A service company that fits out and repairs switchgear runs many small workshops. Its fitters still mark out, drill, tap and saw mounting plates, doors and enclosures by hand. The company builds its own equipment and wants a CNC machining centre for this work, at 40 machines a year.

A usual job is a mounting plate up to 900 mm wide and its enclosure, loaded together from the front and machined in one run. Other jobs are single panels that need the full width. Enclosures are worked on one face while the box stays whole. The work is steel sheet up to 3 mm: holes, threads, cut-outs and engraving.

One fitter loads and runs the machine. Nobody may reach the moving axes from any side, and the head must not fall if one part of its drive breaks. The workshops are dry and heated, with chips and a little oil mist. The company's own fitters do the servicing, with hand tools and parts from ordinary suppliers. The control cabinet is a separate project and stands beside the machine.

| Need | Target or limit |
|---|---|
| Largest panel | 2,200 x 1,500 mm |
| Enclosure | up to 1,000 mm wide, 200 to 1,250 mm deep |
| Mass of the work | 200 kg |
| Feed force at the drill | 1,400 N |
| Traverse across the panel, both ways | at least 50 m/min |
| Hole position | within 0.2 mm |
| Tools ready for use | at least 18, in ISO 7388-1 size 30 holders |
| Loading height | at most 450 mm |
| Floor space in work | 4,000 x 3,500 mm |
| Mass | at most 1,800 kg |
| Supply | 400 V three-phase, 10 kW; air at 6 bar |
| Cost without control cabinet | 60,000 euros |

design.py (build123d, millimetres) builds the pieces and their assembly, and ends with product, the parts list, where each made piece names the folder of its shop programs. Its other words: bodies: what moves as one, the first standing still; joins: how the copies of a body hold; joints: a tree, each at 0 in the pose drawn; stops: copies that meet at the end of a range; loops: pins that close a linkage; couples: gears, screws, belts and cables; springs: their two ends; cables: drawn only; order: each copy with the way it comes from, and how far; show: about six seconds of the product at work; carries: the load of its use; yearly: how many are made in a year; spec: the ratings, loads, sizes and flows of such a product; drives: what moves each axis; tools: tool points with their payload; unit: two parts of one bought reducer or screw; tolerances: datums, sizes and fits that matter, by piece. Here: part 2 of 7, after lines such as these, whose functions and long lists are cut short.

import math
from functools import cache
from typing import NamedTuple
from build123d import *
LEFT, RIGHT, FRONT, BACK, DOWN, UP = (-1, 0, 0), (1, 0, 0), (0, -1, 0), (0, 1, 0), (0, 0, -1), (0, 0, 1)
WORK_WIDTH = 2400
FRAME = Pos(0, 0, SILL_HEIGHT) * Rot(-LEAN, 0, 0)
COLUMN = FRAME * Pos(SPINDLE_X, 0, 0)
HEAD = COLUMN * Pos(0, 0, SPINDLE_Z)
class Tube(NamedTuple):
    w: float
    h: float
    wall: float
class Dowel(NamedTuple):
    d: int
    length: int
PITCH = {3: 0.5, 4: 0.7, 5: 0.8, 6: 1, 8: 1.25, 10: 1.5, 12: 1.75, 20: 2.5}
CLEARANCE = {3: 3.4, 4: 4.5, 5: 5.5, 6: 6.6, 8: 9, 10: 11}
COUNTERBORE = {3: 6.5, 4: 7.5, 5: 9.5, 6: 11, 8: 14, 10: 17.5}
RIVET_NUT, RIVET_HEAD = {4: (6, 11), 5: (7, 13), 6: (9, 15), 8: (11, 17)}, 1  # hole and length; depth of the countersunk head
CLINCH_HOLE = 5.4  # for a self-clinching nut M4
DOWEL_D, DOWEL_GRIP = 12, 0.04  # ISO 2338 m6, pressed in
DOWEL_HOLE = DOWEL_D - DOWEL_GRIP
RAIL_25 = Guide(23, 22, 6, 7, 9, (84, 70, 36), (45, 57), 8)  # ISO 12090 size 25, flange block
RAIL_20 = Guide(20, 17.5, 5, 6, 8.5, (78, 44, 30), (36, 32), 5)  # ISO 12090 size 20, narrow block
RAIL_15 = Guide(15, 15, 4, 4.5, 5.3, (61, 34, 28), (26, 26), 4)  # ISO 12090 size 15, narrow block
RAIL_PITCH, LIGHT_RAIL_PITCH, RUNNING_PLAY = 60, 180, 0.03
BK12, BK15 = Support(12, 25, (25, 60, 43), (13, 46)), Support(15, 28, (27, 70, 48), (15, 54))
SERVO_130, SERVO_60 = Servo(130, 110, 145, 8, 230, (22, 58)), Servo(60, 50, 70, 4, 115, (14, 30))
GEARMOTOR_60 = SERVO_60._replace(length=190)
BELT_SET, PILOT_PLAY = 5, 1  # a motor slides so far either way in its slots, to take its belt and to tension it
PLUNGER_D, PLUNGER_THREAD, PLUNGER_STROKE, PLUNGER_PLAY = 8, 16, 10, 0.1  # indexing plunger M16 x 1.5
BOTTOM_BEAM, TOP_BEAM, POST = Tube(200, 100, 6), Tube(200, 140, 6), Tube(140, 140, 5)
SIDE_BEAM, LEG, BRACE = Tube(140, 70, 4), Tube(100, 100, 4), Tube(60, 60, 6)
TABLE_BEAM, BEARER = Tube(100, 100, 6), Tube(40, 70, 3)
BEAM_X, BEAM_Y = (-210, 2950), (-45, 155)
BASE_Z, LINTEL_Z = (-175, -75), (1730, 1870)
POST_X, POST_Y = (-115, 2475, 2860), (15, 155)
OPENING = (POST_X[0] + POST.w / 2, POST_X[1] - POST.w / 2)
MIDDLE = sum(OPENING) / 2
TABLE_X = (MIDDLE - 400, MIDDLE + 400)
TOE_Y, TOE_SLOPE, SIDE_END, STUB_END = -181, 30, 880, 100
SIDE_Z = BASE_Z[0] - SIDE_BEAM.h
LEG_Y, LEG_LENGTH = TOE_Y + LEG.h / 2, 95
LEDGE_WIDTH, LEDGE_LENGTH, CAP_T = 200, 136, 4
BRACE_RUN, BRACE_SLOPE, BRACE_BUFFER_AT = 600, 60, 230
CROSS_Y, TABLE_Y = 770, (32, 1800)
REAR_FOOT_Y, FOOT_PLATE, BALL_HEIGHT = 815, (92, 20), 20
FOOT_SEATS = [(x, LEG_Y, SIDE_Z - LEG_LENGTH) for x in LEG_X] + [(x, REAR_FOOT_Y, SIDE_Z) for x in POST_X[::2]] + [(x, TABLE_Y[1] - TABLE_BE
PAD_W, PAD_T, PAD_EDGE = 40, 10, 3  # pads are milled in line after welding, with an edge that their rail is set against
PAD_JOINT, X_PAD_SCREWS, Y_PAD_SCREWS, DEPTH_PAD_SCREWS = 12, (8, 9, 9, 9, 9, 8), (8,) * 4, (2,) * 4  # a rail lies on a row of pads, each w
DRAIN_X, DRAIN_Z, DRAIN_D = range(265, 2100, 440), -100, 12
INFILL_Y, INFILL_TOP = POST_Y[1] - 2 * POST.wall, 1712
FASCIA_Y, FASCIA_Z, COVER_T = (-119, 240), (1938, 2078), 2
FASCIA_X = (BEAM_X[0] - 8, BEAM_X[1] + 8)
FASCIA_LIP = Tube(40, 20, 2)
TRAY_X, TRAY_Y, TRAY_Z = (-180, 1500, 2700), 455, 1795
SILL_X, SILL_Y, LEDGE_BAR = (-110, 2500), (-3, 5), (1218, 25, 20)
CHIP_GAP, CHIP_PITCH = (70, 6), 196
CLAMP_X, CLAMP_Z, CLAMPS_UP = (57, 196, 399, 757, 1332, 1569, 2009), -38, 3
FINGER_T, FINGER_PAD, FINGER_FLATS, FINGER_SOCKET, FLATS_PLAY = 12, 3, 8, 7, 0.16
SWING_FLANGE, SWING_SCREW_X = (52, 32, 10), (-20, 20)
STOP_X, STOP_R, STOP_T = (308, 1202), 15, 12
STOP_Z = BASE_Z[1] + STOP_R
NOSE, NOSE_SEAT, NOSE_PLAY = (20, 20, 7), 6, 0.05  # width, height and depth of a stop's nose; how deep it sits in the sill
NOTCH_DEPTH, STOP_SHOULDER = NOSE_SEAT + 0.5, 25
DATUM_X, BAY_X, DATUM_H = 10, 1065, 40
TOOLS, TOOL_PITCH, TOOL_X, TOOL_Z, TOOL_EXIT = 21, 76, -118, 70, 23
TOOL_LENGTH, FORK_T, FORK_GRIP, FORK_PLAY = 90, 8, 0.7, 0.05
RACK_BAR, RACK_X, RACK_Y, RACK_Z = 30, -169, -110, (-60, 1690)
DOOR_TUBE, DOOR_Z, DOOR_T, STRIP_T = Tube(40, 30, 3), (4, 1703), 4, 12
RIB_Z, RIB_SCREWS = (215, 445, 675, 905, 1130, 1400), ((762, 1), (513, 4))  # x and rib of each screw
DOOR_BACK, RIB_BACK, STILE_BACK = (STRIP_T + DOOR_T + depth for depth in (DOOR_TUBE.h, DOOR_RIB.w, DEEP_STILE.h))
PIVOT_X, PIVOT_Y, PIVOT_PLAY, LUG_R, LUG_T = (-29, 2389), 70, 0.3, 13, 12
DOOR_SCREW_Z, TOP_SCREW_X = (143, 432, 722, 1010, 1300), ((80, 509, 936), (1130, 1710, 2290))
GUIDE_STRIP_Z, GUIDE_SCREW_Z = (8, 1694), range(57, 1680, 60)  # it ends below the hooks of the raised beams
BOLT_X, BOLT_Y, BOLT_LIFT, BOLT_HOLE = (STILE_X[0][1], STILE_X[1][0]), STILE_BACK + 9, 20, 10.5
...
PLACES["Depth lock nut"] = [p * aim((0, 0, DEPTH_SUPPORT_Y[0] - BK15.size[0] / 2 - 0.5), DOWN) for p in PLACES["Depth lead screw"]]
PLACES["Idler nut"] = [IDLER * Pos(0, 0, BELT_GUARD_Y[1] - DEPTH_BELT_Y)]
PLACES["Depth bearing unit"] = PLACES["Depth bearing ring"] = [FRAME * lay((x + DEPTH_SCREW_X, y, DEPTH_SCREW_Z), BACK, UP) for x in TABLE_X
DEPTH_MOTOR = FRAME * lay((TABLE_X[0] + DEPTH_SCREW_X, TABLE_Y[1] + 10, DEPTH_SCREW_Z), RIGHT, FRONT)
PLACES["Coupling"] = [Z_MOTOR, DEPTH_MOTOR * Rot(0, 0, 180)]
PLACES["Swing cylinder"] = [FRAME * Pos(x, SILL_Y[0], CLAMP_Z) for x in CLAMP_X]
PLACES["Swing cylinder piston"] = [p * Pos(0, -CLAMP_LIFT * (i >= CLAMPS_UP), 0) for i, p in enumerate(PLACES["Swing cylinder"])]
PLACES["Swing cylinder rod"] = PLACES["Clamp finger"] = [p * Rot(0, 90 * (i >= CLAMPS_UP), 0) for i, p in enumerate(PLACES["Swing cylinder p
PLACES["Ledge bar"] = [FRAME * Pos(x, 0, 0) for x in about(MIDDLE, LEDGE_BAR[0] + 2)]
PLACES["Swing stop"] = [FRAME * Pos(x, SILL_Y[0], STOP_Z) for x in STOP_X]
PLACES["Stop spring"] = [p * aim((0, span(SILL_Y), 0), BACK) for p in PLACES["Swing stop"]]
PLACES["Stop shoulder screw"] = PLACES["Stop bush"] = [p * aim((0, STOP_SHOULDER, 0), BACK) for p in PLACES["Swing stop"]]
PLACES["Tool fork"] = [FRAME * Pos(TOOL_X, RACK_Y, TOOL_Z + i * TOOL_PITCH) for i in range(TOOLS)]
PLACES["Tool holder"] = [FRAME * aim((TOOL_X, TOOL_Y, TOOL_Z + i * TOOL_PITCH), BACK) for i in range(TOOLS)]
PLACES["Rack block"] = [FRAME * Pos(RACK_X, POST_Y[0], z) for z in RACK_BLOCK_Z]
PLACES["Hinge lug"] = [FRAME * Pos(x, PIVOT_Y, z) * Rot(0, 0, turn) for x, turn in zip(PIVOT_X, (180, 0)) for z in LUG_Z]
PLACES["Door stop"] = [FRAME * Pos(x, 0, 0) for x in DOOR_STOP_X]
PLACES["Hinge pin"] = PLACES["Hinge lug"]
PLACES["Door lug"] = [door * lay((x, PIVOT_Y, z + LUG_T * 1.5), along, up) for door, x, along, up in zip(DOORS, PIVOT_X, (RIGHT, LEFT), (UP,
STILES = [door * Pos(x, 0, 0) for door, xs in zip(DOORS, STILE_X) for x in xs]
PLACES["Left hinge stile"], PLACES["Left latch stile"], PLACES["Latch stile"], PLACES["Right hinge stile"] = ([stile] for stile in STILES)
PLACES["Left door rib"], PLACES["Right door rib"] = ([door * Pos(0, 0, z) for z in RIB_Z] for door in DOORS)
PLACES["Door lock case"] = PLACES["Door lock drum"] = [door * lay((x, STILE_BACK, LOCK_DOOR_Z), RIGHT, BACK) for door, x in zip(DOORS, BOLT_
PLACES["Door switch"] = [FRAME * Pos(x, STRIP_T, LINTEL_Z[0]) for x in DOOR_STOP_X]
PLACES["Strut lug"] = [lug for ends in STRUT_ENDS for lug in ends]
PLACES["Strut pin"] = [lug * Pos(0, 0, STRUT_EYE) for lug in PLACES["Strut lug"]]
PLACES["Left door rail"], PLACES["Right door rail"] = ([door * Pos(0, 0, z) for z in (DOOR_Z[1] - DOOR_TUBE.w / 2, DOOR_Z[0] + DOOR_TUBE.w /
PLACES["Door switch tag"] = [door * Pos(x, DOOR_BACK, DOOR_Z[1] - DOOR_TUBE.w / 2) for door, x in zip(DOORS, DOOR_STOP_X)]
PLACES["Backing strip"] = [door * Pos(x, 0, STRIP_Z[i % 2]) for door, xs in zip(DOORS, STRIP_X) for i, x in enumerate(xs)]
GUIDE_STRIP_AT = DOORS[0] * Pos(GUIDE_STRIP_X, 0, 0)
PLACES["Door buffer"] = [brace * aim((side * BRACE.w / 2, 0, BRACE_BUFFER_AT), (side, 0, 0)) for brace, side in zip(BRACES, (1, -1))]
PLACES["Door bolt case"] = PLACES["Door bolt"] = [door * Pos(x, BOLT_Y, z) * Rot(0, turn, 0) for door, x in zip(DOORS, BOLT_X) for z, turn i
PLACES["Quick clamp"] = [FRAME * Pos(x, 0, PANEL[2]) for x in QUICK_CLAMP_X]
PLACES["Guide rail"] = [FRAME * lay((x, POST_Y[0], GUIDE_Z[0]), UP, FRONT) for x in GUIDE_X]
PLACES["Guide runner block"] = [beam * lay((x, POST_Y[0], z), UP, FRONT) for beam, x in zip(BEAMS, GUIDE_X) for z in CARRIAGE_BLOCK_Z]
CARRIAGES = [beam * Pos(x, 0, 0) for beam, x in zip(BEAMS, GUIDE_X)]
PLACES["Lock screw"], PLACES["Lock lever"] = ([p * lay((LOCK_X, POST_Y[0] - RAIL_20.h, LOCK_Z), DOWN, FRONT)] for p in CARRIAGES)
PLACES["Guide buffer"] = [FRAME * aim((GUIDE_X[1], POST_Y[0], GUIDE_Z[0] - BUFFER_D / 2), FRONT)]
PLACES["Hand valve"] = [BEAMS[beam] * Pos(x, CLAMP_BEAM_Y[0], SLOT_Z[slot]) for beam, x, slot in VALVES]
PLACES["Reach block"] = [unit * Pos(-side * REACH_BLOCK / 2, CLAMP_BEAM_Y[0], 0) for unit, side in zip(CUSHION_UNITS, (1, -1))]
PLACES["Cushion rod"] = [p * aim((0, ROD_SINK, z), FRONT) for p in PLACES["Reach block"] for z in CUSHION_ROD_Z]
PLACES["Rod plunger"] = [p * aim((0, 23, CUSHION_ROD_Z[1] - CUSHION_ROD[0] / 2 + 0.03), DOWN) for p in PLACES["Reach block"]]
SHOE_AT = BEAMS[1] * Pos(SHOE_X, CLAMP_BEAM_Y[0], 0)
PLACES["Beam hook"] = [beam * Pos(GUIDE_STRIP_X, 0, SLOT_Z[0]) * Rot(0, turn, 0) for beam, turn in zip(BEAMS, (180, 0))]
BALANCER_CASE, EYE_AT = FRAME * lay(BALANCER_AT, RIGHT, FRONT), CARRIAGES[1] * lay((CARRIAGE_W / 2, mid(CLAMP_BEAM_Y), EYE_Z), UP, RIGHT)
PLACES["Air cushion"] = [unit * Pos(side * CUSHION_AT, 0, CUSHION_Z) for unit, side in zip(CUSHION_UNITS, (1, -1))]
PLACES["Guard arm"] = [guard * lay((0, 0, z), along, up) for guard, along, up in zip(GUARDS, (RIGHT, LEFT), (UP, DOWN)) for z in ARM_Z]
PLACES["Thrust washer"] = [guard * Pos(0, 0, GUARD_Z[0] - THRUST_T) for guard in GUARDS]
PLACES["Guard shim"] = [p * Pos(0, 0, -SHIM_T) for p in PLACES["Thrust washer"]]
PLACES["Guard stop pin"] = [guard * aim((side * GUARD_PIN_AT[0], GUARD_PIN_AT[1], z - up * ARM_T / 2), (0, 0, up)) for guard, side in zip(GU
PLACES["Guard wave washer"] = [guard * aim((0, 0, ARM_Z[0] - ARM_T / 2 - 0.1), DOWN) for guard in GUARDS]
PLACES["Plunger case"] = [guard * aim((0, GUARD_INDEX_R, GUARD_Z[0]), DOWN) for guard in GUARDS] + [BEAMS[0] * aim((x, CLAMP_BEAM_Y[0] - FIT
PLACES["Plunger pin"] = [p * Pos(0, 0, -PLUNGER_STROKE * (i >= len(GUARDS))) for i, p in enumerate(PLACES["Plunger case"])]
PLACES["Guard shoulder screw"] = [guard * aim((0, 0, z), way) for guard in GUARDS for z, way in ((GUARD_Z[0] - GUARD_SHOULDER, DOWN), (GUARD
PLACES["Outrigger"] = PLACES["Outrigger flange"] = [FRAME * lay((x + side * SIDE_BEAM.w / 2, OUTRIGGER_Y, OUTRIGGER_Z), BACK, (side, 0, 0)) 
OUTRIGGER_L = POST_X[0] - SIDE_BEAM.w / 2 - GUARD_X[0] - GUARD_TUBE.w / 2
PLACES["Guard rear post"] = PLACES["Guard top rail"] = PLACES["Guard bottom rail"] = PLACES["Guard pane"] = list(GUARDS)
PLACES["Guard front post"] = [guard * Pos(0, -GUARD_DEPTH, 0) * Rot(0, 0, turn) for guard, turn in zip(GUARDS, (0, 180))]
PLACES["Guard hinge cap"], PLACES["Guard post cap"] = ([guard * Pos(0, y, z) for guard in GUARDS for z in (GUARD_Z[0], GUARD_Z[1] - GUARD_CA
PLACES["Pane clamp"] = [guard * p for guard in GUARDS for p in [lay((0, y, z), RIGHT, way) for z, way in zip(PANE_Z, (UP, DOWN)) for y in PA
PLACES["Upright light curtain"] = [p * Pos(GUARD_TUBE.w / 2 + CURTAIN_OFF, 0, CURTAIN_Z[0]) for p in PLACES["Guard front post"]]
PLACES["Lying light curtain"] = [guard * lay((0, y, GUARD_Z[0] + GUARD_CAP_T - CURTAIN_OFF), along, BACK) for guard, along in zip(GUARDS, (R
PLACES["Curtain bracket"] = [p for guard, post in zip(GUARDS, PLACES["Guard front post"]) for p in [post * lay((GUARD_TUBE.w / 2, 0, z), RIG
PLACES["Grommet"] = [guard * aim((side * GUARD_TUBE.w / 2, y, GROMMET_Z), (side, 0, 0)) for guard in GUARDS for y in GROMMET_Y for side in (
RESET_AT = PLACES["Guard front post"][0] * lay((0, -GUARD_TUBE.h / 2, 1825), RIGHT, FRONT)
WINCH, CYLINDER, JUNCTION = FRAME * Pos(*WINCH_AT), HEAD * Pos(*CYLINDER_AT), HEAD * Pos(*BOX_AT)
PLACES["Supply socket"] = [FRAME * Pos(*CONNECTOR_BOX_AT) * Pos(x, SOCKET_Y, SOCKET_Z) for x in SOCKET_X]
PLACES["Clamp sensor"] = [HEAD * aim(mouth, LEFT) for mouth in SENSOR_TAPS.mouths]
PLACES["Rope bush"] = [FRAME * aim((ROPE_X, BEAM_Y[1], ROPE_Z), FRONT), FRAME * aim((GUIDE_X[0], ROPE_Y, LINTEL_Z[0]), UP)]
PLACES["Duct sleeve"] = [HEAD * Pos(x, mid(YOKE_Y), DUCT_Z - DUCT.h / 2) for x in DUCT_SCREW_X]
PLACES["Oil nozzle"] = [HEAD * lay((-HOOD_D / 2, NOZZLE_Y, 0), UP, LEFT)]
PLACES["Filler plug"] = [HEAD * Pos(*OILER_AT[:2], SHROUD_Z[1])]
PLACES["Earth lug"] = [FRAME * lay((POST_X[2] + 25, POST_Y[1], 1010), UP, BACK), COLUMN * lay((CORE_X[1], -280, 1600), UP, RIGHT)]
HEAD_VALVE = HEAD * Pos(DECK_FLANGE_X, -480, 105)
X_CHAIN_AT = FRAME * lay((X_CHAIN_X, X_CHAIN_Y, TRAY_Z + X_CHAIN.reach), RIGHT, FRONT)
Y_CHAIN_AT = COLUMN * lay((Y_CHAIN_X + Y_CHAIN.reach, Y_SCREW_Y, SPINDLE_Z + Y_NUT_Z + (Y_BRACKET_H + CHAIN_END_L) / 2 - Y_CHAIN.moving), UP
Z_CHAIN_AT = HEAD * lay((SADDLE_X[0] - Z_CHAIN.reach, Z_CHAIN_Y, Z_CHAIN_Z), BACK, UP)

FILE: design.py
CHAINS = {"X": (X_CHAIN, X_CHAIN_AT), "Y": (Y_CHAIN, Y_CHAIN_AT), "Z": (Z_CHAIN, Z_CHAIN_AT)}
PLACES["Trough bracket"] = [Y_CHAIN_AT * Pos(x, -Y_CHAIN.reach, 0) for x in Y_CHAIN.screws]

# Screws: each set has its size, and a place for each screw with the head's seat at the origin. All go in with medium-strength thread lock.
SIZES, NUTS, DOWELS = {}, {}, {}


def screws(name, size, way, seats, *places):
    SIZES[name] = size
    PLACES[name] = [place * aim(seat, -Vector(way)) for place in places for seat in seats]


def screws_into(name, size, taps, grip, *places):
    screws(name, size, taps.way, [Vector(p) - Vector(taps.way) * grip for p in taps.mouths], *places)


def dowels(name, d, length, way, seats, *places):
    """Their holes are reamed through both pieces together, once these are lined up."""
    DOWELS[name] = Dowel(d, length)
    PLACES[name] = [place * aim(seat, way) for place in places for seat in seats]


def nuts_of(name):
    return name.replace("screw", "rivet nut")


def rivet_nuts(name, grip):
    """Where a wall is too thin for a thread, a rivet nut stands under each screw of a set."""
    NUTS[name] = grip
    PLACES[nuts_of(name)] = [place * Pos(0, 0, -grip) for place in PLACES[name]]


def pulley_screws(name, bore, width, pulleys):
    screws(name, "ISO4026 M5x10", RIGHT, [(-bore / 2 - 10, 0, width / 2)], *PLACES[pulleys])


def rail_screws(name, size, guide, length, pitch, rails):
    screws(name, size, DOWN, grid(rail_holes(length, pitch), [0], [guide.h - guide.sink]), *PLACES[rails])


def motor_screws(name, size, servo, place):
    screws(name, size, UP, [Vector(p) + Vector(0, 0, -servo.screw * 1.5) for p in ring(servo.circle, CORNERS)], place)


FACE = CLAMP_BEAM_Y[0] - FITTING_T
rail_screws("X rail screw", "ISO4762 M6x20", RAIL_25, span(X_RAIL_X), RAIL_PITCH, "X rail")
rail_screws("Y rail screw", "ISO4762 M6x20", RAIL_25, span(Y_RAIL_Z), RAIL_PITCH, "Y rail")
rail_screws("Z rail screw", "ISO4762 M4x16", RAIL_15, span(Z_RAIL_Y), RAIL_PITCH, "Z rail")
rail_screws("Guide rail screw", "ISO4762 M5x16", RAIL_20, span(GUIDE_Z), RAIL_PITCH, "Guide rail")
rail_screws("Depth rail screw", "ISO4762 M5x16", RAIL_20, span(DEPTH_RAIL_Y), LIGHT_RAIL_PITCH, "Depth rail")
screws_into("X block screw", "ISO4762 M8x20", block_taps(RAIL_25), 11, *PLACES["X runner block"])
screws_into("Y block screw", "ISO4762 M8x20", block_taps(RAIL_25), 11, *PLACES["Y runner block"])
screws_into("Z block screw", "ISO4762 M4x20", block_taps(RAIL_15), 15, *PLACES["Z runner block"])
screws_into("Left block screw", "ISO4762 M5x40", block_taps(RAIL_20)._replace(mouths=block_taps(RAIL_20).mouths[::2]), 34, *PLACES["Guide runner block"][:2])
screws_into("Rebate screw", "ISO4762 M5x16", block_taps(RAIL_20)._replace(mouths=block_taps(RAIL_20).mouths[1::2]), span(CLAMP_BEAM_Y) - REBATE[1], *PLACES["Guide runner block"][:2])
screws_into("Right block screw", "ISO4762 M5x40", block_taps(RAIL_20), 34, *PLACES["Guide runner block"][2:])
screws_into("Depth block screw", "ISO4762 M5x25", block_taps(RAIL_20), 19, *PLACES["Depth runner block"][::2])
screws_into("Tie screw", "ISO4762 M5x16", block_taps(RAIL_20), 10, *PLACES["Depth runner block"][1::2])
screws("Column screw", "ISO7380 M8x20", BACK, grid(COLUMN_SCREW_X, [PAD_T / 2], (-24, 24)), *PLACES["Back pad"])
dowels("Column dowel", 12, 24, BACK, grid(COLUMN_SCREW_X, [0], [0]), *PLACES["Back pad"])
dowels("Housing dowel", 12, 36, BACK, grid([mid(X_HOUSING_X)], CARRIAGE_Y[:1], about(X_SCREW_Z, 60)), COLUMN)
dowels("Spindle dowel", 8, 28, RIGHT, grid([SLIDE_X[0] - 14], [SPINDLE_DOWEL_Y], about(0, SPINDLE_DOWEL_SPAN)), HEAD)
screws("X housing screw", "ISO4762 M8x25", BACK, grid(about(mid(X_HOUSING_X), 32), [CARRIAGE_Y[0] + 9], about(X_SCREW_Z, 110)), COLUMN)
screws("X motor plate screw", "ISO4762 M8x30", UP, grid((-57, 57), (-57, 57), [X_HOUSING_X[0] - X_PLATE_T]), X_AXIS)
pulley_screws("X pulley set screw", SERVO_130.shaft[0], PULLEY_W, "X motor pulley")
pulley_screws("Y pulley set screw", SERVO_130.shaft[0], PULLEY_W, "Y pulley")
pulley_screws("Depth pulley set screw", BK15.bore, DEPTH_PULLEY_W, "Depth pulley")
motor_screws("X motor screw", "ISO4762 M8x40", SERVO_130, X_MOTOR)
motor_screws("Y motor screw", "ISO4762 M8x40", SERVO_130, Y_MOTOR)
PLACES["X motor nut"], PLACES["Y motor nut"] = ([motor * Pos(x, y, t) for x, y, _ in ring(SERVO_130.circle, CORNERS)] for motor, t in ((X_MOTOR, X_PLATE_T), (Y_MOTOR, Y_PLATE_T)))
motor_screws("Z motor screw", "ISO4762 M4x16", SERVO_60, Z_MOTOR)
motor_screws("Depth motor screw", "ISO4762 M4x16", GEARMOTOR_60, DEPTH_MOTOR)
screws("X support screw", "ISO4762 M8x30", DOWN, grid((-17, 17), (-43, 43), [X_SUPPORT_FOOT]), *PLACES["X screw support"])
screws("X set screw", "ISO4026 M8x12", FRONT, [(0, X_JOURNAL / 2 - 2 + 12, X_SCREW_Z - X_SUPPORT_Z)], *PLACES["X screw support"])
screws("Fascia screw", "ISO7380 M5x12", DOWN, grid((-15, 15), [0], [FASCIA_Z[1] - X_SUPPORT_Z]), *PLACES["X screw support"])
screws("Tray screw", "ISO7380 M5x12", FRONT, grid([*range(TRAY_X[0] + 60, TRAY_X[1], 520), *range(TRAY_X[1] + 60, TRAY_X[2], 540)], [BEAM_Y[1] + COVER_T], [TRAY_Z + 40]), FRAME)
screws("Chain arm screw", "ISO7380 M5x12", FRONT, grid([X_HOUSING_X[0] - X_PLATE_T / 2], [X_MOTOR_Y + X_HOUSING_R + DECK_T], about(X_SCREW_Z, 50)), COLUMN)
screws("Cam screw", "ISO7380 M5x20", BACK, grid(about(CAM_X, 22), [BEAM_Y[0] - 12], [LINTEL_Z[1] - 18]), FRAME)
screws("Switch bracket screw", "ISO4762 M5x16", DOWN, grid([-108], (113, 127), [LINTEL_Z[1] + 8]), FRAME)
screws("Y bearing screw", "ISO4762 M8x25", DOWN, [Vector(p) + Vector(0, 0, 14) for p in ring(FK25[1], CORNERS)], PLACES["Y bearing unit"][1])
screws("Brake flange screw", "ISO4762 M8x45", DOWN, [Vector(p) + Vector(0, 0, 7) for p in ring(FK25[1], CORNERS)], BRAKE_FLANGE_AT)
screws("Brake screw", "ISO4762 M5x50", DOWN, [Vector(p) + Vector(0, 0, BRAKE[2] - 5) for p in BRAKE_SCREWS], BRAKE_AT)
screws("Striker screw", "ISO4762 M10x30", RIGHT, grid([SADDLE_X[0] + 11], [mid(Y_RAIL_Y)], (-16, 16)), HEAD)
screws("Damper screw", "ISO4762 M8x20", DOWN, [(0, 0, 5)], *PLACES["Y damper"])
screws("Y nut screw", "ISO4762 M8x30", UP, [Vector(p) + Vector(0, 0, -15) for p in ring(Y_NUT[2], (30, 150, 210, 330))], Y_NUT_AT)
screws("Y bracket screw", "ISO4762 M8x25", RIGHT, grid([SADDLE_X[0] + 9], about(Y_SCREW_Y, 44), about(Y_NUT_Z + Y_BRACKET_H / 2, 26)), HEAD)
screws("Column cover screw", "ISO7380 M5x12", BACK, grid(STAY_SCREW_X, [CASING_Y[0]], STAY_Z[:1]) + grid(STAY_SCREW_X[::2], [CASING_Y[0]], STAY_Z[1:]), COLUMN)
screws("Riser screw", "ISO4762 M6x30", DOWN, grid((60, 180, 240, 360), [0], [-7]), *PLACES["Z riser"])
screws("Z bearing screw", "ISO4762 M6x40", DOWN, grid(*[about(0, v) for v in BK12.pattern], [4]), *PLACES["Z bearing unit"])
screws("Z nut screw", "ISO4762 M5x20", UP, [Vector(p) + Vector(0, 0, -10) for p in ring(38, CORNERS)], Z_NUT_AT)
screws("Z bracket screw", "ISO4762 M5x25", RIGHT, grid([SLIDE_X[0] + 6], (Z_NUT_Y + 9, Z_NUT_Y + 27), (-24, 24)), HEAD)
screws("Z motor plate screw", "ISO4762 M6x25", BACK, grid([mid(SADDLE_X)], [SADDLE_Y[0] - Z_PLATE_T], (-42, 42)), HEAD)
screws("Spindle screw", "ISO4762 M8x30", RIGHT, grid([SLIDE_X[0] - 14], (-520, -460), (-81, 81)), HEAD)
screws_into("Fan screw", "ISO4762 M4x10", FAN_TAPS, 3, HEAD)
screws_into("Deck screw", "ISO7380 M5x12", SPINDLE_TAPS, DECK_T, HEAD)
screws_into("Cylinder screw", "ISO4762 M5x35", SPINDLE_SIDE_TAPS, 24, HEAD)
screws_into("Yoke screw", "ISO4762 M5x35", CYLINDER_TAPS, 27, CYLINDER)
screws("Hood screw", "ISO4762 M4x40", BACK, [(x, YOKE_Y[0] + 4.5, z) for x, z, _ in ring((HOOD_D + HOOD_BORE) / 2, (90, 210, 330))], HEAD)
screws("Duct screw", "ISO4762 M4x40", UP, [(0, 0, 0)], *PLACES["Duct sleeve"])
screws("Junction box screw", "ISO7380 M4x8", DOWN, grid([0], (-30, 30), [3]), JUNCTION)
screws_into("Board screw", "ISO4762 M3x8", BOX_TAPS, BOARD[2], JUNCTION)
screws_into("Lid screw", "ISO4762 M4x16", LID_TAPS, 6, JUNCTION)
screws_into("Oiler screw", "ISO7380 M4x12", OILER_TAPS, DECK_T, HEAD * Pos(*OILER_AT))
screws("Head valve screw", "ISO4762 M4x35", LEFT, grid([30], (-25, 25), [0]), HEAD_VALVE)
screws("Top cover screw", "ISO7380 M5x12", DOWN, grid([mid(SADDLE_X)], (-470, -230), [SHROUD_Z[1]]), HEAD)
screws("Bottom cover screw", "ISO7380 M5x12", UP, grid([mid(SADDLE_X)], (-470, -230), [SHROUD_Z[0]]), HEAD)
screws("Table screw", "ISO10642 M5x20", DOWN, grid([0], (200, 950, 1700), [0]), *PLACES["Table bearer"])
screws("Depth bearing screw", "ISO4762 M6x40", DOWN, grid(*[about(0, v) for v in BK15.pattern], [4]), *PLACES["Depth bearing unit"])
screws("Depth nut screw", "ISO4762 M5x20", UP, [Vector(p) + Vector(0, 0, -10) for p in ring(40, (45, 225))], *PLACES["Depth nut"])
screws("Upright screw", "ISO4762 M6x25", UP, grid([0], (-12, 12), [TIE_Z[1] + 7]), *PLACES["Depth shoe"])
screws("Depth plate screw", "ISO4762 M6x16", FRONT, grid((-25, 25), [TABLE_Y[1] + 10], [mid(BASE_Z)]), FRAME * Pos(TABLE_X[0] + DEPTH_SCREW_X, 0, 0))
screws("Depth bar screw", "ISO7380 M6x20", FRONT, grid([0], [-30], [DEPTH_BAR_Z + z for z in SLOT_Z[:2]]), *PLACES["Depth upright"])
screws("Ledge screw", "ISO10642 M5x20", BACK, grid(range(-420, 421, 280), [SILL_Y[0]], [-11]), *PLACES["Ledge bar"])
screws_into("Finger screw", "ISO7380 M5x12", ROD_TAP, FINGER_T - FINGER_SOCKET, *PLACES["Clamp finger"])
screws("Swing cylinder screw", "ISO4762 M5x16", FRONT, grid(SWING_SCREW_X, [span(SILL_Y) + SWING_FLANGE[2]], [0]), *PLACES["Swing cylinder"])
screws("Datum screw", "ISO7380 M8x25", BACK, grid((-53, -14), [SILL_Y[0] - 15], [-30]), FRAME)
screws("Bay stop screw", "ISO4762 M4x40", DOWN, grid((BAY_X - 28, BAY_X - 10), [mid(SILL_Y)], [DATUM_H - 8]), FRAME)
screws("Rack screw", "ISO4762 M8x140", BACK, [(0, RACK_Y - POST_Y[0], 0)], *PLACES["Rack block"])
screws("Fork screw", "ISO7380 M5x20", BACK, grid([RACK_X - TOOL_X], [-FORK_T], (-18, 18)), *PLACES["Tool fork"])
screws("Stile screw", "ISO7380 M6x20", BACK, grid([0], [STRIP_T], DOOR_SCREW_Z), *STILES)
for side, xs in zip(("Left", "Right"), TOP_SCREW_X):
    screws(f"{side} rail screw", "ISO7380 M6x20", BACK, grid(xs, [STRIP_T], [0]), PLACES[f"{side} door rail"][0])

screws("Edge plate screw", "ISO7380 M5x16", LEFT, grid([PIVOT_X[1] + DOOR_T], [DOOR_BACK - DOOR_TUBE.h / 2], (80, 175, 270, 870, 1500)), DOORS[1])
screws("Rib screw", "ISO7380 M6x20", BACK, [(x, STRIP_T, RIB_Z[rib]) for x, rib in RIB_SCREWS], DOORS[0])
screws("Guide strip screw", "ISO10642 M4x20", BACK, grid([0], [0], GUIDE_SCREW_Z), GUIDE_STRIP_AT)
screws("Lock case screw", "ISO4762 M5x8", DOWN, grid([0], (-30, 30), [4]), *PLACES["Door lock case"])
screws("Door switch screw", "ISO4762 M4x25", FRONT, grid(DOOR_SWITCH_SCREW_X, [DOOR_SWITCH[1] - 5], [-DOOR_SWITCH[2] / 2]), *PLACES["Door switch"])
screws("Tag screw", "ISO4762 M4x20", FRONT, grid(DOOR_SWITCH_SCREW_X, [TAG_T], [0]), *PLACES["Door switch tag"])
screws("Bolt case screw", "ISO4762 M4x16", FRONT, grid([0], [STILE_BACK + 3 - BOLT_Y], (110, 125)), *PLACES["Door bolt case"])
screws("Left beam screw", "ISO4762 M8x40", RIGHT, grid([9 + REBATE[0] - CARRIAGE_W / 2], [mid(CLAMP_BEAM_Y)], SLOT_Z[::2]), CARRIAGES[0])
screws("Right beam screw", "ISO4762 M8x50", LEFT, grid([CARRIAGE_W / 2 - 9], [mid(CLAMP_BEAM_Y)], SLOT_Z[::2]), CARRIAGES[1])
screws("Panel beam screw", "ISO7380 M6x20", BACK, grid([918], [FACE], SLOT_Z[:2]) + [(267, FACE, SLOT_Z[2])], BEAMS[0])
screws("Bay beam screw", "ISO7380 M6x20", BACK, grid((980, 1040), [FACE], SLOT_Z[:1]) + [(1040, FACE, SLOT_Z[1])] + grid((982, 1008, 1050, 1166, 1206), [FACE], SLOT_Z[2:]), BEAMS[1])
screws("Reach screw", "ISO7380 M6x20", BACK, grid([0], [-FITTING_T], REACH_SCREW_Z), SHOE_AT, *PLACES["Reach block"])
PLACES["Slide knob"] = [BEAMS[1] * aim((x, FACE, SLOT_Z[2]), FRONT) for x in KNOB_X]
screws("Balancer screw", "ISO4762 M6x12", DOWN, grid((-80, -30), (-102, 102), [6]), BALANCER_CASE)
screws("Air strip screw", "ISO7380 M6x16", FRONT, [(x + side * 10, CLAMP_BEAM_Y[1] + 5, z + SLOT_Z[2]) for z, ends in zip(CLAMP_BEAM_Z, AIR_STRIP_X) for x, side in zip(ends, (1, -1))], FRAME)
PLACES["Air strip nut"] = [beam * lay((x + side * 10, CLAMP_BEAM_Y[1], SLOT_Z[2]), RIGHT, BACK) for beam, ends in zip(BEAMS, AIR_STRIP_X) for x, side in zip(ends, (1, -1))]
screws("Hook screw", "ISO7380 M6x20", FRONT, grid(HOOK_SCREW_X, [CLAMP_BEAM_Y[1] + FITTING_T], [0]), *PLACES["Beam hook"])
PLACES["Hook nut"] = [hook * lay((x, CLAMP_BEAM_Y[1], 0), RIGHT, BACK) for hook in PLACES["Beam hook"] for x in HOOK_SCREW_X]
screws("Anchor screw", "ISO7380 M6x10", BACK, grid([ANCHOR_X], CLAMP_BEAM_Y[:1], SLOT_Z[:2]), BEAMS[0])
PLACES["Anchor nut"] = [BEAMS[0] * lay((ANCHOR_X, CLAMP_BEAM_Y[0], z), RIGHT, FRONT) for z in SLOT_Z[:2]]
screws("Valve screw", "ISO7380 M6x20", BACK, [(0, -FITTING_T, 0)], *PLACES["Hand valve"])
screws_into("Cushion screw", "ISO7380 M5x20", CUSHION_TAPS, CUSHION_PLATE_T - 4, *PLACES["Air cushion"])
for name, nuts in (("Panel beam screw", "Panel beam nut"), ("Bay beam screw", "Bay beam nut"), ("Valve screw", "Valve nut"), ("Slide knob", "Knob nut"), ("Depth bar screw", "Depth bar nut")):
    PLACES[nuts] = [FRAME * lay((FRAME.inverse() * p * Pos(0, 0, -FITTING_T)).position, RIGHT, BACK if "Depth" in name else FRONT) for p in PLACES[name]]
screws_into("Winch screw", "ISO4762 M6x16", WINCH_TAPS, 8, WINCH)
screws_into("Crank screw", "ISO7380 M5x12", CRANK_TAP, 3, WINCH)
screws("Grip screw", "ISO4762 M8x30", UP, [(-CRANK_R, 0, 8)], WINCH)
screws("Connector box screw", "ISO4762 M5x10", FRONT, grid((-40, 40), [3], about(0, CONNECTOR_BOX[2] + 120)), FRAME * Pos(*CONNECTOR_BOX_AT))
screws_into("Socket screw", "ISO4762 M4x10", SOCKET_TAPS, 4, FRAME * Pos(*CONNECTOR_BOX_AT))
screws_into("Pane clamp screw", "ISO4762 M6x10", PANE_CLAMP_TAP, GUARD_TUBE.wall, *PLACES["Pane clamp"])
screws("Curtain screw", "ISO4762 M5x16", LEFT, [(4, 0, 30)], *PLACES["Curtain bracket"])
screws_into("Bracket set screw", "ISO4026 M4x6", BRACKET_TAP, 0, *PLACES["Curtain bracket"])
screws_into("Coupling screw", "ISO4762 M3x12", COUPLING_TAPS, 5.25, *PLACES["Coupling"])
screws("Reset button screw", "ISO4762 M4x30", DOWN, grid([0], (-11, 11), [19]), RESET_AT)
screws("Earth screw", "ISO4762 M5x8", DOWN, [(0, 0, EARTH_LUG_T)], *PLACES["Earth lug"])
for axis, (chain, place) in CHAINS.items():
    screws(f"{axis} trough screw", "ISO10642 M4x8" if axis == "X" else "ISO10642 M4x10", FRONT, grid(chain.screws, [TROUGH_T - chain.reach], about(0, chain.w - 30)), place)
    screws(f"{axis} chain end screw", "ISO10642 M4x10" if axis == "Y" else "ISO10642 M4x8", BACK, grid([chain.moving - CHAIN_END_L / 2], [chain.reach - TROUGH_T], about(0, chain.w - 30)), place)
PLACES["Trough nut"] = [place * aim((0, 0, -TROUGH_T - COVER_T), DOWN) for place in PLACES["X trough screw"]]
for name in ("Stile screw", "Left rail screw", "Right rail screw", "Edge plate screw", "Rib screw"):
    rivet_nuts(name, DOOR_T)
for name, grip in (("Bolt case screw", 3), ("Curtain screw", 4), ("Reset button screw", 19), ("Table screw", TABLE_T), ("Rack screw", POST_Y[0] - RACK_Y), ("Tag screw", TAG_T)):
    rivet_nuts(name, grip)

# Sets that are copies of one standard part
KINDS = {
    "Slot nut": ("Panel beam nut", "Anchor nut", "Bay beam nut", "Valve nut", "Knob nut", "Air strip nut", "Depth bar nut", "Hook nut"),
    "Flange nut": ("X motor nut", "Y motor nut", "Idler nut"),
    "Door plate screw": ("Stile screw", "Left rail screw", "Right rail screw", "Rib screw"),
    "Beam fitting screw": ("Panel beam screw", "Bay beam screw", "Reach screw", "Hook screw"),
    "Guide block screw": ("Left block screw", "Right block screw"),
    "Pulley set screw": ("X pulley set screw", "Y pulley set screw", "Depth pulley set screw"),
    "Servo screw": ("X motor screw", "Y motor screw"),
    "Head cover screw": ("Top cover screw", "Bottom cover screw"),
    **{f"M{d} rivet nut": tuple(nuts_of(name) for name in NUTS if size_of(SIZES[name])[1] == d) for d in RIVET_NUT},
}
KIND_OF = {name: kind for kind, sets in KINDS.items() for name in sets}
PLACES |= {kind: [place for name in sets for place in PLACES[name]] for kind, sets in KINDS.items()}
SIZES |= {kind: SIZES[sets[0]] for kind, sets in KINDS.items() if sets[0] in SIZES}


# Features that the pieces share; each works inside the BuildPart of its caller
def at_y(y):
    """A sketch plane in x and z; it is extruded toward the front."""
    return Plane.XZ.offset(-y)


def block(x, y, z, mode=Mode.ADD):
    with Locations((x[0], y[0], z[0])):
        Box(span(x), span(y), span(z), align=Align.MIN, mode=mode)


def rounds(d, starts, way, length, mode=Mode.ADD):
    with Locations(*[aim(p, way) for p in starts]):
        Cylinder(d / 2, length, align=(Align.CENTER, Align.CENTER, Align.MIN), mode=mode)


def bores(d, starts, way, depth):
    rounds(d, starts, way, depth, Mode.SUBTRACT)


def barrel(d, z, mode=Mode.ADD):
    rounds(d, [(0, 0, z[0])], UP, span(z), mode)


def outline(*corners):
    """A polygon; a corner's third number is its radius."""
    with BuildSketch() as sketch:
        turn = sum(a[0] * b[1] - a[1] * b[0] for a, b in zip(corners, corners[1:] + corners[:1]))
        Polygon(*[c[:2] for c in corners][:: 1 if turn > 0 else -1], align=None)
        for x, y, radius in [c for c in corners if len(c) == 3]:
            fillet(sketch.vertices().sort_by_distance((x, y, 0))[0], radius)
    return sketch.sketch


def slab(x, y, radius):
    return outline((x[0], y[0], radius), (x[1], y[0], radius), (x[1], y[1], radius), (x[0], y[1], radius))


def hollow(tube, x=0, y=0):
    with BuildSketch() as sketch:
        with Locations((x, y)):
            RectangleRounded(tube.w, tube.h, 2 * tube.wall)
            RectangleRounded(tube.w - 2 * tube.wall, tube.h - 2 * tube.wall, tube.wall, mode=Mode.SUBTRACT)
    return sketch.sketch


def folded(t, *corners):
    """The section of a sheet: its outside runs through the corners, the metal lies on their left, and the inner radius is t or a corner's third number."""
    ways = [(Vector(b[:2]) - Vector(a[:2])).normalized() for a, b in zip(corners, corners[1:])]
    outer, inner = [], []
    for corner, a, b in zip(corners, ways[:1] + ways, ways + ways[-1:]):
        inside = Vector(corner[:2]) + Vector(-a.Y - b.Y, a.X + b.X) * (t / (1 + a.dot(b)))
        radius, turn = (corner[2:] or [t])[0], a.cross(b).Z
        outer.append((*corner[:2], radius + t * (turn > 0))[: 3 if abs(turn) > 1e-6 else 2])
        inner.append((inside.X, inside.Y, radius + t * (turn < 0))[: 3 if abs(turn) > 1e-6 else 2])
    return outline(*outer, *inner[::-1])


def cut_to(profile, x):
    """Keeps what lies inside a side view."""
    extrude(Plane.YZ.offset(x[0]) * profile, amount=span(x), mode=Mode.INTERSECT)


def seats_in(part, name, place):
    """The screws of a set that reach a piece, in its own coordinates."""
    box, reach = part.part.bounding_box(), size_of(SIZES[name])[2]
    seats = [place.inverse() * p for p in PLACES[name]]
    return [p for p in seats if any(all(lo - 0.01 <= v <= hi + 0.01 for lo, v, hi in zip(box.min, (p * Pos(0, 0, -reach * k / 8)).position, box.max)) for k in range(9))]


def tap(part, place, *names, through=False):
    """Threads for sets of screws: two pitches past the tip, on a core hole that goes two further."""
    for name in names:
        _, d, length = size_of(SIZES[name])
        with Locations(*seats_in(part, name, place)):
            Hole(d / 2, length + 2 * PITCH[d] + 8 * through)
            Hole((d - PITCH[d]) / 2, length + 4 * PITCH[d])

def clear(part, place, *names, sunk=0):
    """Clearance holes for sets of screws; sunk is the most that a head lies below the face."""
    for name in names:
        standard, d, length = size_of(SIZES[name])
        with Locations(*seats_in(part, name, place)):
            Cylinder(CLEARANCE[d] / 2, length, align=(Align.CENTER, Align.CENTER, Align.MAX), mode=Mode.SUBTRACT)
            if standard == "ISO10642":
                Cone(0, 1.12 * d, 1.12 * d, align=(Align.CENTER, Align.CENTER, Align.MAX), mode=Mode.SUBTRACT)
            elif sunk:
                Cylinder(COUNTERBORE[d] / 2 + (standard == "ISO7380") / 2, sunk, align=(Align.CENTER, Align.CENTER, Align.MIN), mode=Mode.SUBTRACT)


def ream(part, place, name, grip=DOWEL_GRIP, past=0):
    """Holes for those dowels of a set that reach a piece."""
    box, (d, length) = part.part.bounding_box(), DOWELS[name]
    seats = [place.inverse() * p * Rot(180, 0, 0) for p in PLACES[name]]
    with Locations(*[p for p in seats if any(all(lo <= v <= hi for lo, v, hi in zip(box.min, (p * Pos(0, 0, -at)).position, box.max)) for at in (1, length - 1))]):
        Hole((d - grip) / 2, length + past)
        with Locations((0, 0, -length - past)):
            Cone(0, d / 2 - 0.15, 0.3 * d, align=(Align.CENTER, Align.CENTER, Align.MAX), mode=Mode.SUBTRACT)


def motor_slots(motor, thickness):
    """For the pilot and the screws of a servo whose flange lies on the plane motor; they run along its x."""
    with BuildSketch(Plane(motor)) as slots:
        SlotCenterToCenter(2 * BELT_SET, SERVO_130.pilot + PILOT_PLAY)
        with Locations(*ring(SERVO_130.circle, CORNERS)):
            SlotCenterToCenter(2 * BELT_SET, CLEARANCE[SERVO_130.screw])
    extrude(slots.sketch, amount=thickness, mode=Mode.SUBTRACT)


def rail_pad(part, name, pitches, guide, screw):
    length = about(0, pitches - PAD_JOINT)
    block(length, about(0, PAD_W), (-PAD_T, 0))
    block(length, (-PAD_W / 2, -guide.w / 2), (0, PAD_EDGE))
    tap(part, PLACES[name][0], screw, through=True)


def nut_holes(part, place, *names):
    """Countersunk holes for the rivet nuts of sets of screws."""
    for name in names:
        hole, length = RIVET_NUT[size_of(SIZES[name])[1]]
        with Locations(*[seat * Pos(0, 0, -NUTS[name]) for seat in seats_in(part, name, place)]):
            CounterSinkHole(hole / 2, hole / 2 + RIVET_HEAD, length, counter_sink_angle=90)


def tapped(*sets):
    for taps in sets:
        bores(taps.d, taps.mouths, taps.way, taps.depth)


def studs(part, place, name):
    """M6 threads for the studs of buffers."""
    with Locations(*[place.inverse() * p for p in PLACES[name]]):
        Hole(3, PAD_T + 1)


# The welded frame
def make_bottom_beam():
    with BuildPart() as part:
        extrude(Plane.YZ.offset(BEAM_X[0]) * hollow(BOTTOM_BEAM, mid(BEAM_Y), mid(BASE_Z)), amount=span(BEAM_X))
        tap(part, FRAME, "Depth bearing screw")
        studs(part, FRAME, "X buffer")
        bores(DRAIN_D, grid(DRAIN_X, BEAM_Y[:1], [DRAIN_Z]), BACK, 2 * BOTTOM_BEAM.wall)
    return part.part


def make_top_beam():
    with BuildPart() as part:
        extrude(Plane.YZ.offset(BEAM_X[0]) * hollow(TOP_BEAM, mid(BEAM_Y), mid(LINTEL_Z)), amount=span(BEAM_X))
        tap(part, FRAME, "Tray screw", "Cam screw", "Switch bracket screw")
        studs(part, FRAME, "X buffer")
        bores(10, [(ROPE_X, BEAM_Y[1], ROPE_Z)], FRONT, 2 * TOP_BEAM.wall)  # M10 x 1, the winch rope's way
        bores(10, [(GUIDE_X[0], ROPE_Y, LINTEL_Z[0])], UP, 2 * TOP_BEAM.wall)
        bores(BOLT_HOLE, grid(BOLT_X, [BOLT_Y], LINTEL_Z[:1]), UP, 2 * TOP_BEAM.wall)
    return part.part


def post_tube(x):
    extrude(Plane.XY.offset(BASE_Z[1]) * hollow(POST, x, mid(POST_Y)), amount=LINTEL_Z[0] - BASE_Z[1])


def make_left_post():
    with BuildPart() as part:
        post_tube(POST_X[0])
        tap(part, FRAME, "Guide rail screw")
        nut_holes(part, FRAME, "Rack screw")
    return part.part


def make_right_post():
    with BuildPart() as part:
        post_tube(POST_X[1])
        tap(part, FRAME, "Guide rail screw", "Balancer screw")
        studs(part, FRAME, "Guide buffer")
    return part.part


def make_end_post():
    """Stands behind the parked column"""
    with BuildPart() as part:
        post_tube(POST_X[2])
        tap(part, FRAME, "Connector box screw", "Earth screw")
    return part.part


def make_infill_sheet():
    """Closes the bay behind the parked column"""
    with BuildPart() as part:
        block((POST_X[1] + POST.w / 2, POST_X[2] - POST.w / 2), (INFILL_Y - COVER_T, INFILL_Y), (BASE_Z[1], INFILL_TOP))
    return part.part


def toe_tube(end):
    """A base tube whose front end slopes down to its leg."""
    extrude(at_y(end) * hollow(SIDE_BEAM, 0, SIDE_Z + SIDE_BEAM.h / 2), amount=end - TOE_Y)
    rise = SIDE_BEAM.h + 1
    cut_to(outline((TOE_Y, SIDE_Z), (end, SIDE_Z), (end, SIDE_Z + rise), (TOE_Y + rise / math.tan(math.radians(TOE_SLOPE)), SIDE_Z + rise)), about(0, SIDE_BEAM.w + 2))


def make_side_beam():
    with BuildPart() as part:
        toe_tube(SIDE_END)
        bores(22, [(0, REAR_FOOT_Y, SIDE_Z)], UP, 2 * SIDE_BEAM.wall)
    return part.part


def make_middle_side_beam():
    with BuildPart() as part:
        toe_tube(SIDE_END)
    return part.part


def make_leg_stub():
    with BuildPart() as part:
        toe_tube(STUB_END)
    return part.part


def make_toe_plate():
    with BuildPart() as part:
        extrude(outline((-SIDE_BEAM.w / 2, 0, 10), (SIDE_BEAM.w / 2, 0, 10), (SIDE_BEAM.w / 2, LEDGE_LENGTH), (-SIDE_BEAM.w / 2, LEDGE_LENGTH)), amount=CAP_T)
    return part.part


def make_ledge():
    with BuildPart() as part:
        extrude(outline((-LEDGE_WIDTH / 2, 0, 14), (LEDGE_WIDTH / 2, 0, 14), (LEDGE_WIDTH / 2, LEDGE_LENGTH, 3), (-LEDGE_WIDTH / 2, LEDGE_LENGTH, 3)), amount=CAP_T)
    return part.part


def make_leg():
    with BuildPart() as part:
        extrude(hollow(LEG), amount=LEG_LENGTH)
    return part.part


def make_foot_plate():
    side, thickness = FOOT_PLATE
    with BuildPart() as part:
        extrude(slab(about(0, side), about(0, side), 6), amount=thickness)
        barrel(20, (0, thickness), Mode.SUBTRACT)
    return part.part


BRACE_L = BRACE_RUN / math.cos(math.radians(BRACE_SLOPE))


def brace():
    """From a side beam up to the back of a post"""
    foot, head = (BRACE.h * math.tan(math.radians(a)) for a in (90 - BRACE_SLOPE, BRACE_SLOPE))
    extrude(Plane.XY.offset(-foot) * hollow(BRACE), amount=BRACE_L + foot + head)
    cut_to(outline((-BRACE.h, foot), (BRACE.h, -foot), (BRACE.h, BRACE_L + head), (-BRACE.h, BRACE_L - head)), about(0, BRACE.w + 2))


def make_left_brace():
    with BuildPart() as part:
        brace()
        studs(part, BRACES[0], "Door buffer")
    return part.part


def make_right_brace():
    with BuildPart() as part:
        brace()
        studs(part, BRACES[1], "Door buffer")
    return part.part


def make_end_brace():
    with BuildPart() as part:
        brace()
    return part.part


def make_cross_beam():
    with BuildPart() as part:
        extrude(Plane.YZ.offset(OPENING[0]) * hollow(SIDE_BEAM, CROSS_Y, SIDE_Z + SIDE_BEAM.h / 2), amount=span(OPENING))
    return part.part


def make_table_beam():
    end = TABLE_Y[1] - TABLE_BEAM.w
    with BuildPart() as part:
        extrude(at_y(end) * hollow(TABLE_BEAM, 0, mid(BASE_Z)), amount=end - BEAM_Y[1])
        studs(part, PLACES["Table beam"][0], "Depth buffer")
    return part.part


def make_depth_rail_pad():
    with BuildPart() as part:
        rail_pad(part, "Depth rail pad", DEPTH_PAD_SCREWS[0] * LIGHT_RAIL_PITCH, RAIL_20, "Depth rail screw")
    return part.part


def make_belt_guard():
    """Closes the gap under the table behind the depth belt, and carries its idler."""
    screws_x = [x + DEPTH_SCREW_X for x in TABLE_X]
    with BuildPart() as part:
        block((screws_x[0] + 20, screws_x[1] + 60), BELT_GUARD_Y, (BASE_Z[1], -TABLE_T - 2))
        with BuildSketch(at_y(BELT_GUARD_Y[1])), Locations((screws_x[1] + IDLER_AT[0], DEPTH_SCREW_Z + IDLER_AT[1])):
            SlotCenterToCenter(2 * IDLER_SET, CLEARANCE[8], rotation=90)
        extrude(amount=span(BELT_GUARD_Y), mode=Mode.SUBTRACT)
    return part.part


def make_table_end():
    length = span(TABLE_SHEET_X[::2]) + BEARER_SPAN + 100
    with BuildPart() as part:
        extrude(Plane.YZ.offset(MIDDLE - length / 2) * hollow(TABLE_BEAM, TABLE_Y[1] - TABLE_BEAM.w / 2, mid(BASE_Z)), amount=length)
        bores(22, FOOT_SEATS[-2:], UP, 2 * TABLE_BEAM.wall)
        tap(part, FRAME, "Depth bearing screw", "Depth plate screw")
    return part.part


def make_table_bearer():
    with BuildPart() as part:
        extrude(at_y(BEARER_Y[1]) * hollow(BEARER, 0, BASE_Z[1] + BEARER.h / 2), amount=span(BEARER_Y))
        nut_holes(part, PLACES["Table bearer"][0], "Table screw")
    return part.part


def tube_cap(tube, plane):
    """Closes a tube; the hole vents it for welding."""
    extrude(plane * slab(about(0, tube.w - 4), about(0, tube.h - 4), 2 * tube.wall - 2), amount=CAP_T)
    with Locations(plane):
        Hole(2.5, 2 * CAP_T)


def make_bottom_beam_cap():
    with BuildPart() as part:
        tube_cap(BOTTOM_BEAM, Plane.YZ)
    return part.part


def make_top_beam_cap():
    with BuildPart() as part:
        tube_cap(TOP_BEAM, Plane.YZ)
    return part.part


def make_side_beam_cap():
    with BuildPart() as part:
        tube_cap(SIDE_BEAM, at_y(CAP_T))
    return part.part


def make_x_rail_pad():
    with BuildPart() as part:
        rail_pad(part, "X rail pad", X_PAD_SCREWS[1] * RAIL_PITCH, RAIL_25, "X rail screw")
    return part.part


def make_x_end_pad():
    with BuildPart() as part:
        rail_pad(part, "X end pad", X_PAD_SCREWS[0] * RAIL_PITCH, RAIL_25, "X rail screw")
    return part.part


def make_support_pad():
    with BuildPart() as part:
        block(about(0, X_SUPPORT_W), about(0, 112), (-PAD_T, 0))
        tap(part, PLACES["Support pad"][0], "X support screw", through=True)
    return part.part


def sill_blank(stock, notch):
    """It is set level with the rail pads and stitch-welded last; then its top edge, the datum of the work, and the stops' notches are ground."""
    block(SILL_X, SILL_Y, (BASE_Z[1], stock))
    for x in range(70, WORK_WIDTH, CHIP_PITCH):
        if min(abs(x - s + 30) for s in STOP_X) > 85:
            block(about(x, CHIP_GAP[0]), SILL_Y, (BASE_Z[1], BASE_Z[1] + CHIP_GAP[1]), Mode.SUBTRACT)
    for x in STOP_X:  # a raised stop's nose sits in the first, a lying one's in the second
        block(about(x, notch), SILL_Y, (-NOTCH_DEPTH, stock), Mode.SUBTRACT)
        block(about(x + STOP_Z + NOSE_SEAT - NOSE[1] / 2, NOSE[1] + 2), SILL_Y, (BASE_Z[1], STOP_Z + NOSE[0] / 2 + 1), Mode.SUBTRACT)
    bores(20.2, grid(CLAMP_X, SILL_Y[:1], [CLAMP_Z]), BACK, span(SILL_Y))


def make_sill_plate():
    with BuildPart() as part:
        sill_blank(0, NOSE[0] + NOSE_PLAY)
        bores(8.05, grid(STOP_X, SILL_Y[:1], [STOP_Z]), BACK, span(SILL_Y))
        clear(part, FRAME, "Ledge screw")
        tap(part, FRAME, "Datum screw", "Bay stop screw")
        tap(part, FRAME, "Swing cylinder screw", through=True)
    return part.part


def make_hinge_lug():
    reach = OPENING[1] - PIVOT_X[1]
    with BuildPart() as part:
        barrel(2 * LUG_R, (0, LUG_T))
        block((0, reach), (-LUG_R, LUG_R), (0, LUG_T))
        barrel(DOWEL_HOLE, (0, LUG_T), Mode.SUBTRACT)
    return part.part


def make_strut_lug():
    with BuildPart() as part:
        barrel(2 * LUG_R, (-LUG_T, 0))
        block((0, STRUT_ARM[1] - RIB_BACK), (-LUG_R, LUG_R), (-LUG_T, 0))
        barrel(6, (-LUG_T, 0), Mode.SUBTRACT)
    return part.part


def make_door_stop():
    with BuildPart() as part:
        block(about(0, 40), (STRIP_T - 10, STRIP_T), (DOOR_Z[1] - 10, LINTEL_Z[0]))
        tap(part, PLACES["Door stop"][0], "Door switch screw", through=True)
    return part.part


def make_guard_arm():
    reach = POST_X[0] - POST.w / 2 - GUARD_X[0]
    with BuildPart() as part:
        extrude(outline((reach, -25), (reach, 25), (20, 25, 20), (20, GUARD_TAIL, 19), (-20, GUARD_TAIL, 19), (-25, -25, 24), (50, -25, 20), (74, -44, 12), (102, -44, 12)), amount=ARM_T / 2, both=True)
        barrel(12.05, about(0, ARM_T), Mode.SUBTRACT)
        bores(DOWEL_HOLE, [(*GUARD_PIN_AT, -ARM_T / 2)], UP, ARM_T)
        bores(PLUNGER_D + PLUNGER_PLAY, [(x, y, -ARM_T / 2) for x, y, _ in ring(2 * GUARD_INDEX_R, (0, 90))], UP, ARM_T)  # for the guard's two positions
    return part.part


OUTRIGGER = Tube(50, 40, 2.5)


def make_outrigger():
    with BuildPart() as part:
        extrude(hollow(OUTRIGGER), amount=OUTRIGGER_L - CAP_T)
    return part.part


def make_outrigger_flange():
    with BuildPart() as part:
        extrude(Plane.XY.offset(OUTRIGGER_L - CAP_T) * slab(about(0, OUTRIGGER.w + 10), about(0, OUTRIGGER.h + 10), 4), amount=CAP_T)
    return part.part


def make_winch_plate():
    with BuildPart() as part:
        extrude(at_y(POST_Y[1] + 8) * slab((WINCH_AT[0] - 32, POST_X[0] + 40), (WINCH_AT[2] - 95, WINCH_AT[2] - 5), 8), amount=8)
        clear(part, FRAME, "Winch screw")
    return part.part


# Screwed to the frame
def make_fascia():
    with BuildPart() as part:
        section = folded(COVER_T, (FASCIA_Y[1], FASCIA_Z[1]), (FASCIA_Y[0], FASCIA_Z[1]), (FASCIA_Y[0], FASCIA_Z[0]))
        extrude(Plane.YZ.offset(FASCIA_X[0] + COVER_T) * section, amount=span(FASCIA_X) - 2 * COVER_T)
        clear(part, FRAME, "Fascia screw")
    return part.part


def make_fascia_lip():
    """A box tube under the fascia's rear edge, which keeps the sheet from twisting."""
    section = hollow(FASCIA_LIP, FASCIA_Y[1] - FASCIA_LIP.w / 2, FASCIA_Z[1] - COVER_T - FASCIA_LIP.h / 2)
    with BuildPart() as part:
        extrude(Plane.YZ.offset(FASCIA_X[0] + COVER_T) * section, amount=span(FASCIA_X) - 2 * COVER_T)
    return part.part


def make_fascia_end():
    with BuildPart() as part:
        extrude(Plane.YZ * outline((FASCIA_Y[0], FASCIA_Z[1], 4), (FASCIA_Y[0], FASCIA_Z[0]), (-60, LINTEL_Z[1] - 20, 10), (BEAM_Y[1], LINTEL_Z[1] - 20, 10), (FASCIA_Y[1], FASCIA_Z[1] - COVER_T - FASCIA_LIP.h), (FASCIA_Y[1], FASCIA_Z[1])), amount=COVER_T)
    return part.part


def tray(part, ends):
    floor = TRAY_Z - COVER_T
    extrude(Plane.YZ.offset(ends[0]) * folded(COVER_T, (BEAM_Y[1], TRAY_Z + 55), (BEAM_Y[1], floor), (TRAY_Y, floor), (TRAY_Y, TRAY_Z + 25)), amount=span(ends))
    with BuildSketch(at_y(BEAM_Y[1] + COVER_T)) as slots:
        with Locations(*[(seat.position.X, seat.position.Z) for seat in seats_in(part, "Tray screw", FRAME)]):
            SlotCenterToCenter(3, CLEARANCE[5])
    extrude(slots.sketch, amount=COVER_T, mode=Mode.SUBTRACT)


def make_chain_tray():
    with BuildPart() as part:
        tray(part, TRAY_X[:2])
        with Locations(*[FRAME.inverse() * place for place in PLACES["Trough nut"]]):
            Hole(CLINCH_HOLE / 2, COVER_T)
    return part.part


def make_cable_tray():
    with BuildPart() as part:
        tray(part, TRAY_X[1:])
    return part.part


def make_x_screw_support():
    """Holds one end of the standing screw, and carries the fascia."""
    foot, axis, top = X_SUPPORT_FOOT, X_SCREW_Z - X_SUPPORT_Z, FASCIA_Z[1] - COVER_T - X_SUPPORT_Z
    with BuildPart() as part:
        extrude(Plane.YZ * outline((-54, 0), (54, 0), (54, foot), (27, foot, 8.5), (27, axis + 30), (12, top), (-12, top), (-27, axis + 30), (-27, foot, 8.5), (-54, foot)), amount=X_SUPPORT_W / 2, both=True)
        bores(X_JOURNAL + 0.02, [(-X_SUPPORT_W / 2, 0, axis)], RIGHT, X_SUPPORT_W)
        bores(8, [(0, 0, axis)], BACK, 30)
        clear(part, PLACES["X screw support"][0], "X support screw")
        tap(part, PLACES["X screw support"][0], "Fascia screw")
    return part.part


def make_reference_cam():
    """The upper carriage plate is lined up with its edge when the X encoder is set to zero."""
    with BuildPart() as part:
        extrude(at_y(BEAM_Y[0]) * slab(about(CAM_X, 70), (LINTEL_Z[1] - 28, LINTEL_Z[1] + 4), 6), amount=12)
        clear(part, FRAME, "Cam screw")
    return part.part


def make_switch_bracket():
    z = LINTEL_Z[1]
    with BuildPart() as part:
        extrude(at_y(135) * outline((-116, z), (-48, z), (-48, z + 70, 6.5), (-36, z + 70), (-36, z + 110), (-58, z + 110), (-96, z + 50), (-96, z + 8, 6.5), (-116, z + 8)), amount=30)
        clear(part, FRAME, "Switch bracket screw")
        bores(12, [SWITCH_AT], BACK, 40)
    return part.part


def make_ledge_bar():
    with BuildPart() as part:
        block(about(0, LEDGE_BAR[0]), (SILL_Y[1], SILL_Y[1] + LEDGE_BAR[1]), (-LEDGE_BAR[2], 0))
        tap(part, PLACES["Ledge bar"][0], "Ledge screw")
    return part.part


def table_sheet(part, place):
    extrude(slab(about(0, TABLE_W), TABLE_Y, 5), amount=-TABLE_T)
    clear(part, place, "Table screw")


def make_table_sheet():
    with BuildPart() as part:
        table_sheet(part, PLACES["Table sheet"][0])
    return part.part


def make_middle_table_sheet():
    with BuildPart() as part:
        table_sheet(part, PLACES["Middle table sheet"][0])
        bores(BOLT_HOLE, grid([x - MIDDLE for x in BOLT_X], [BOLT_Y], [0]), DOWN, TABLE_T)
    return part.part
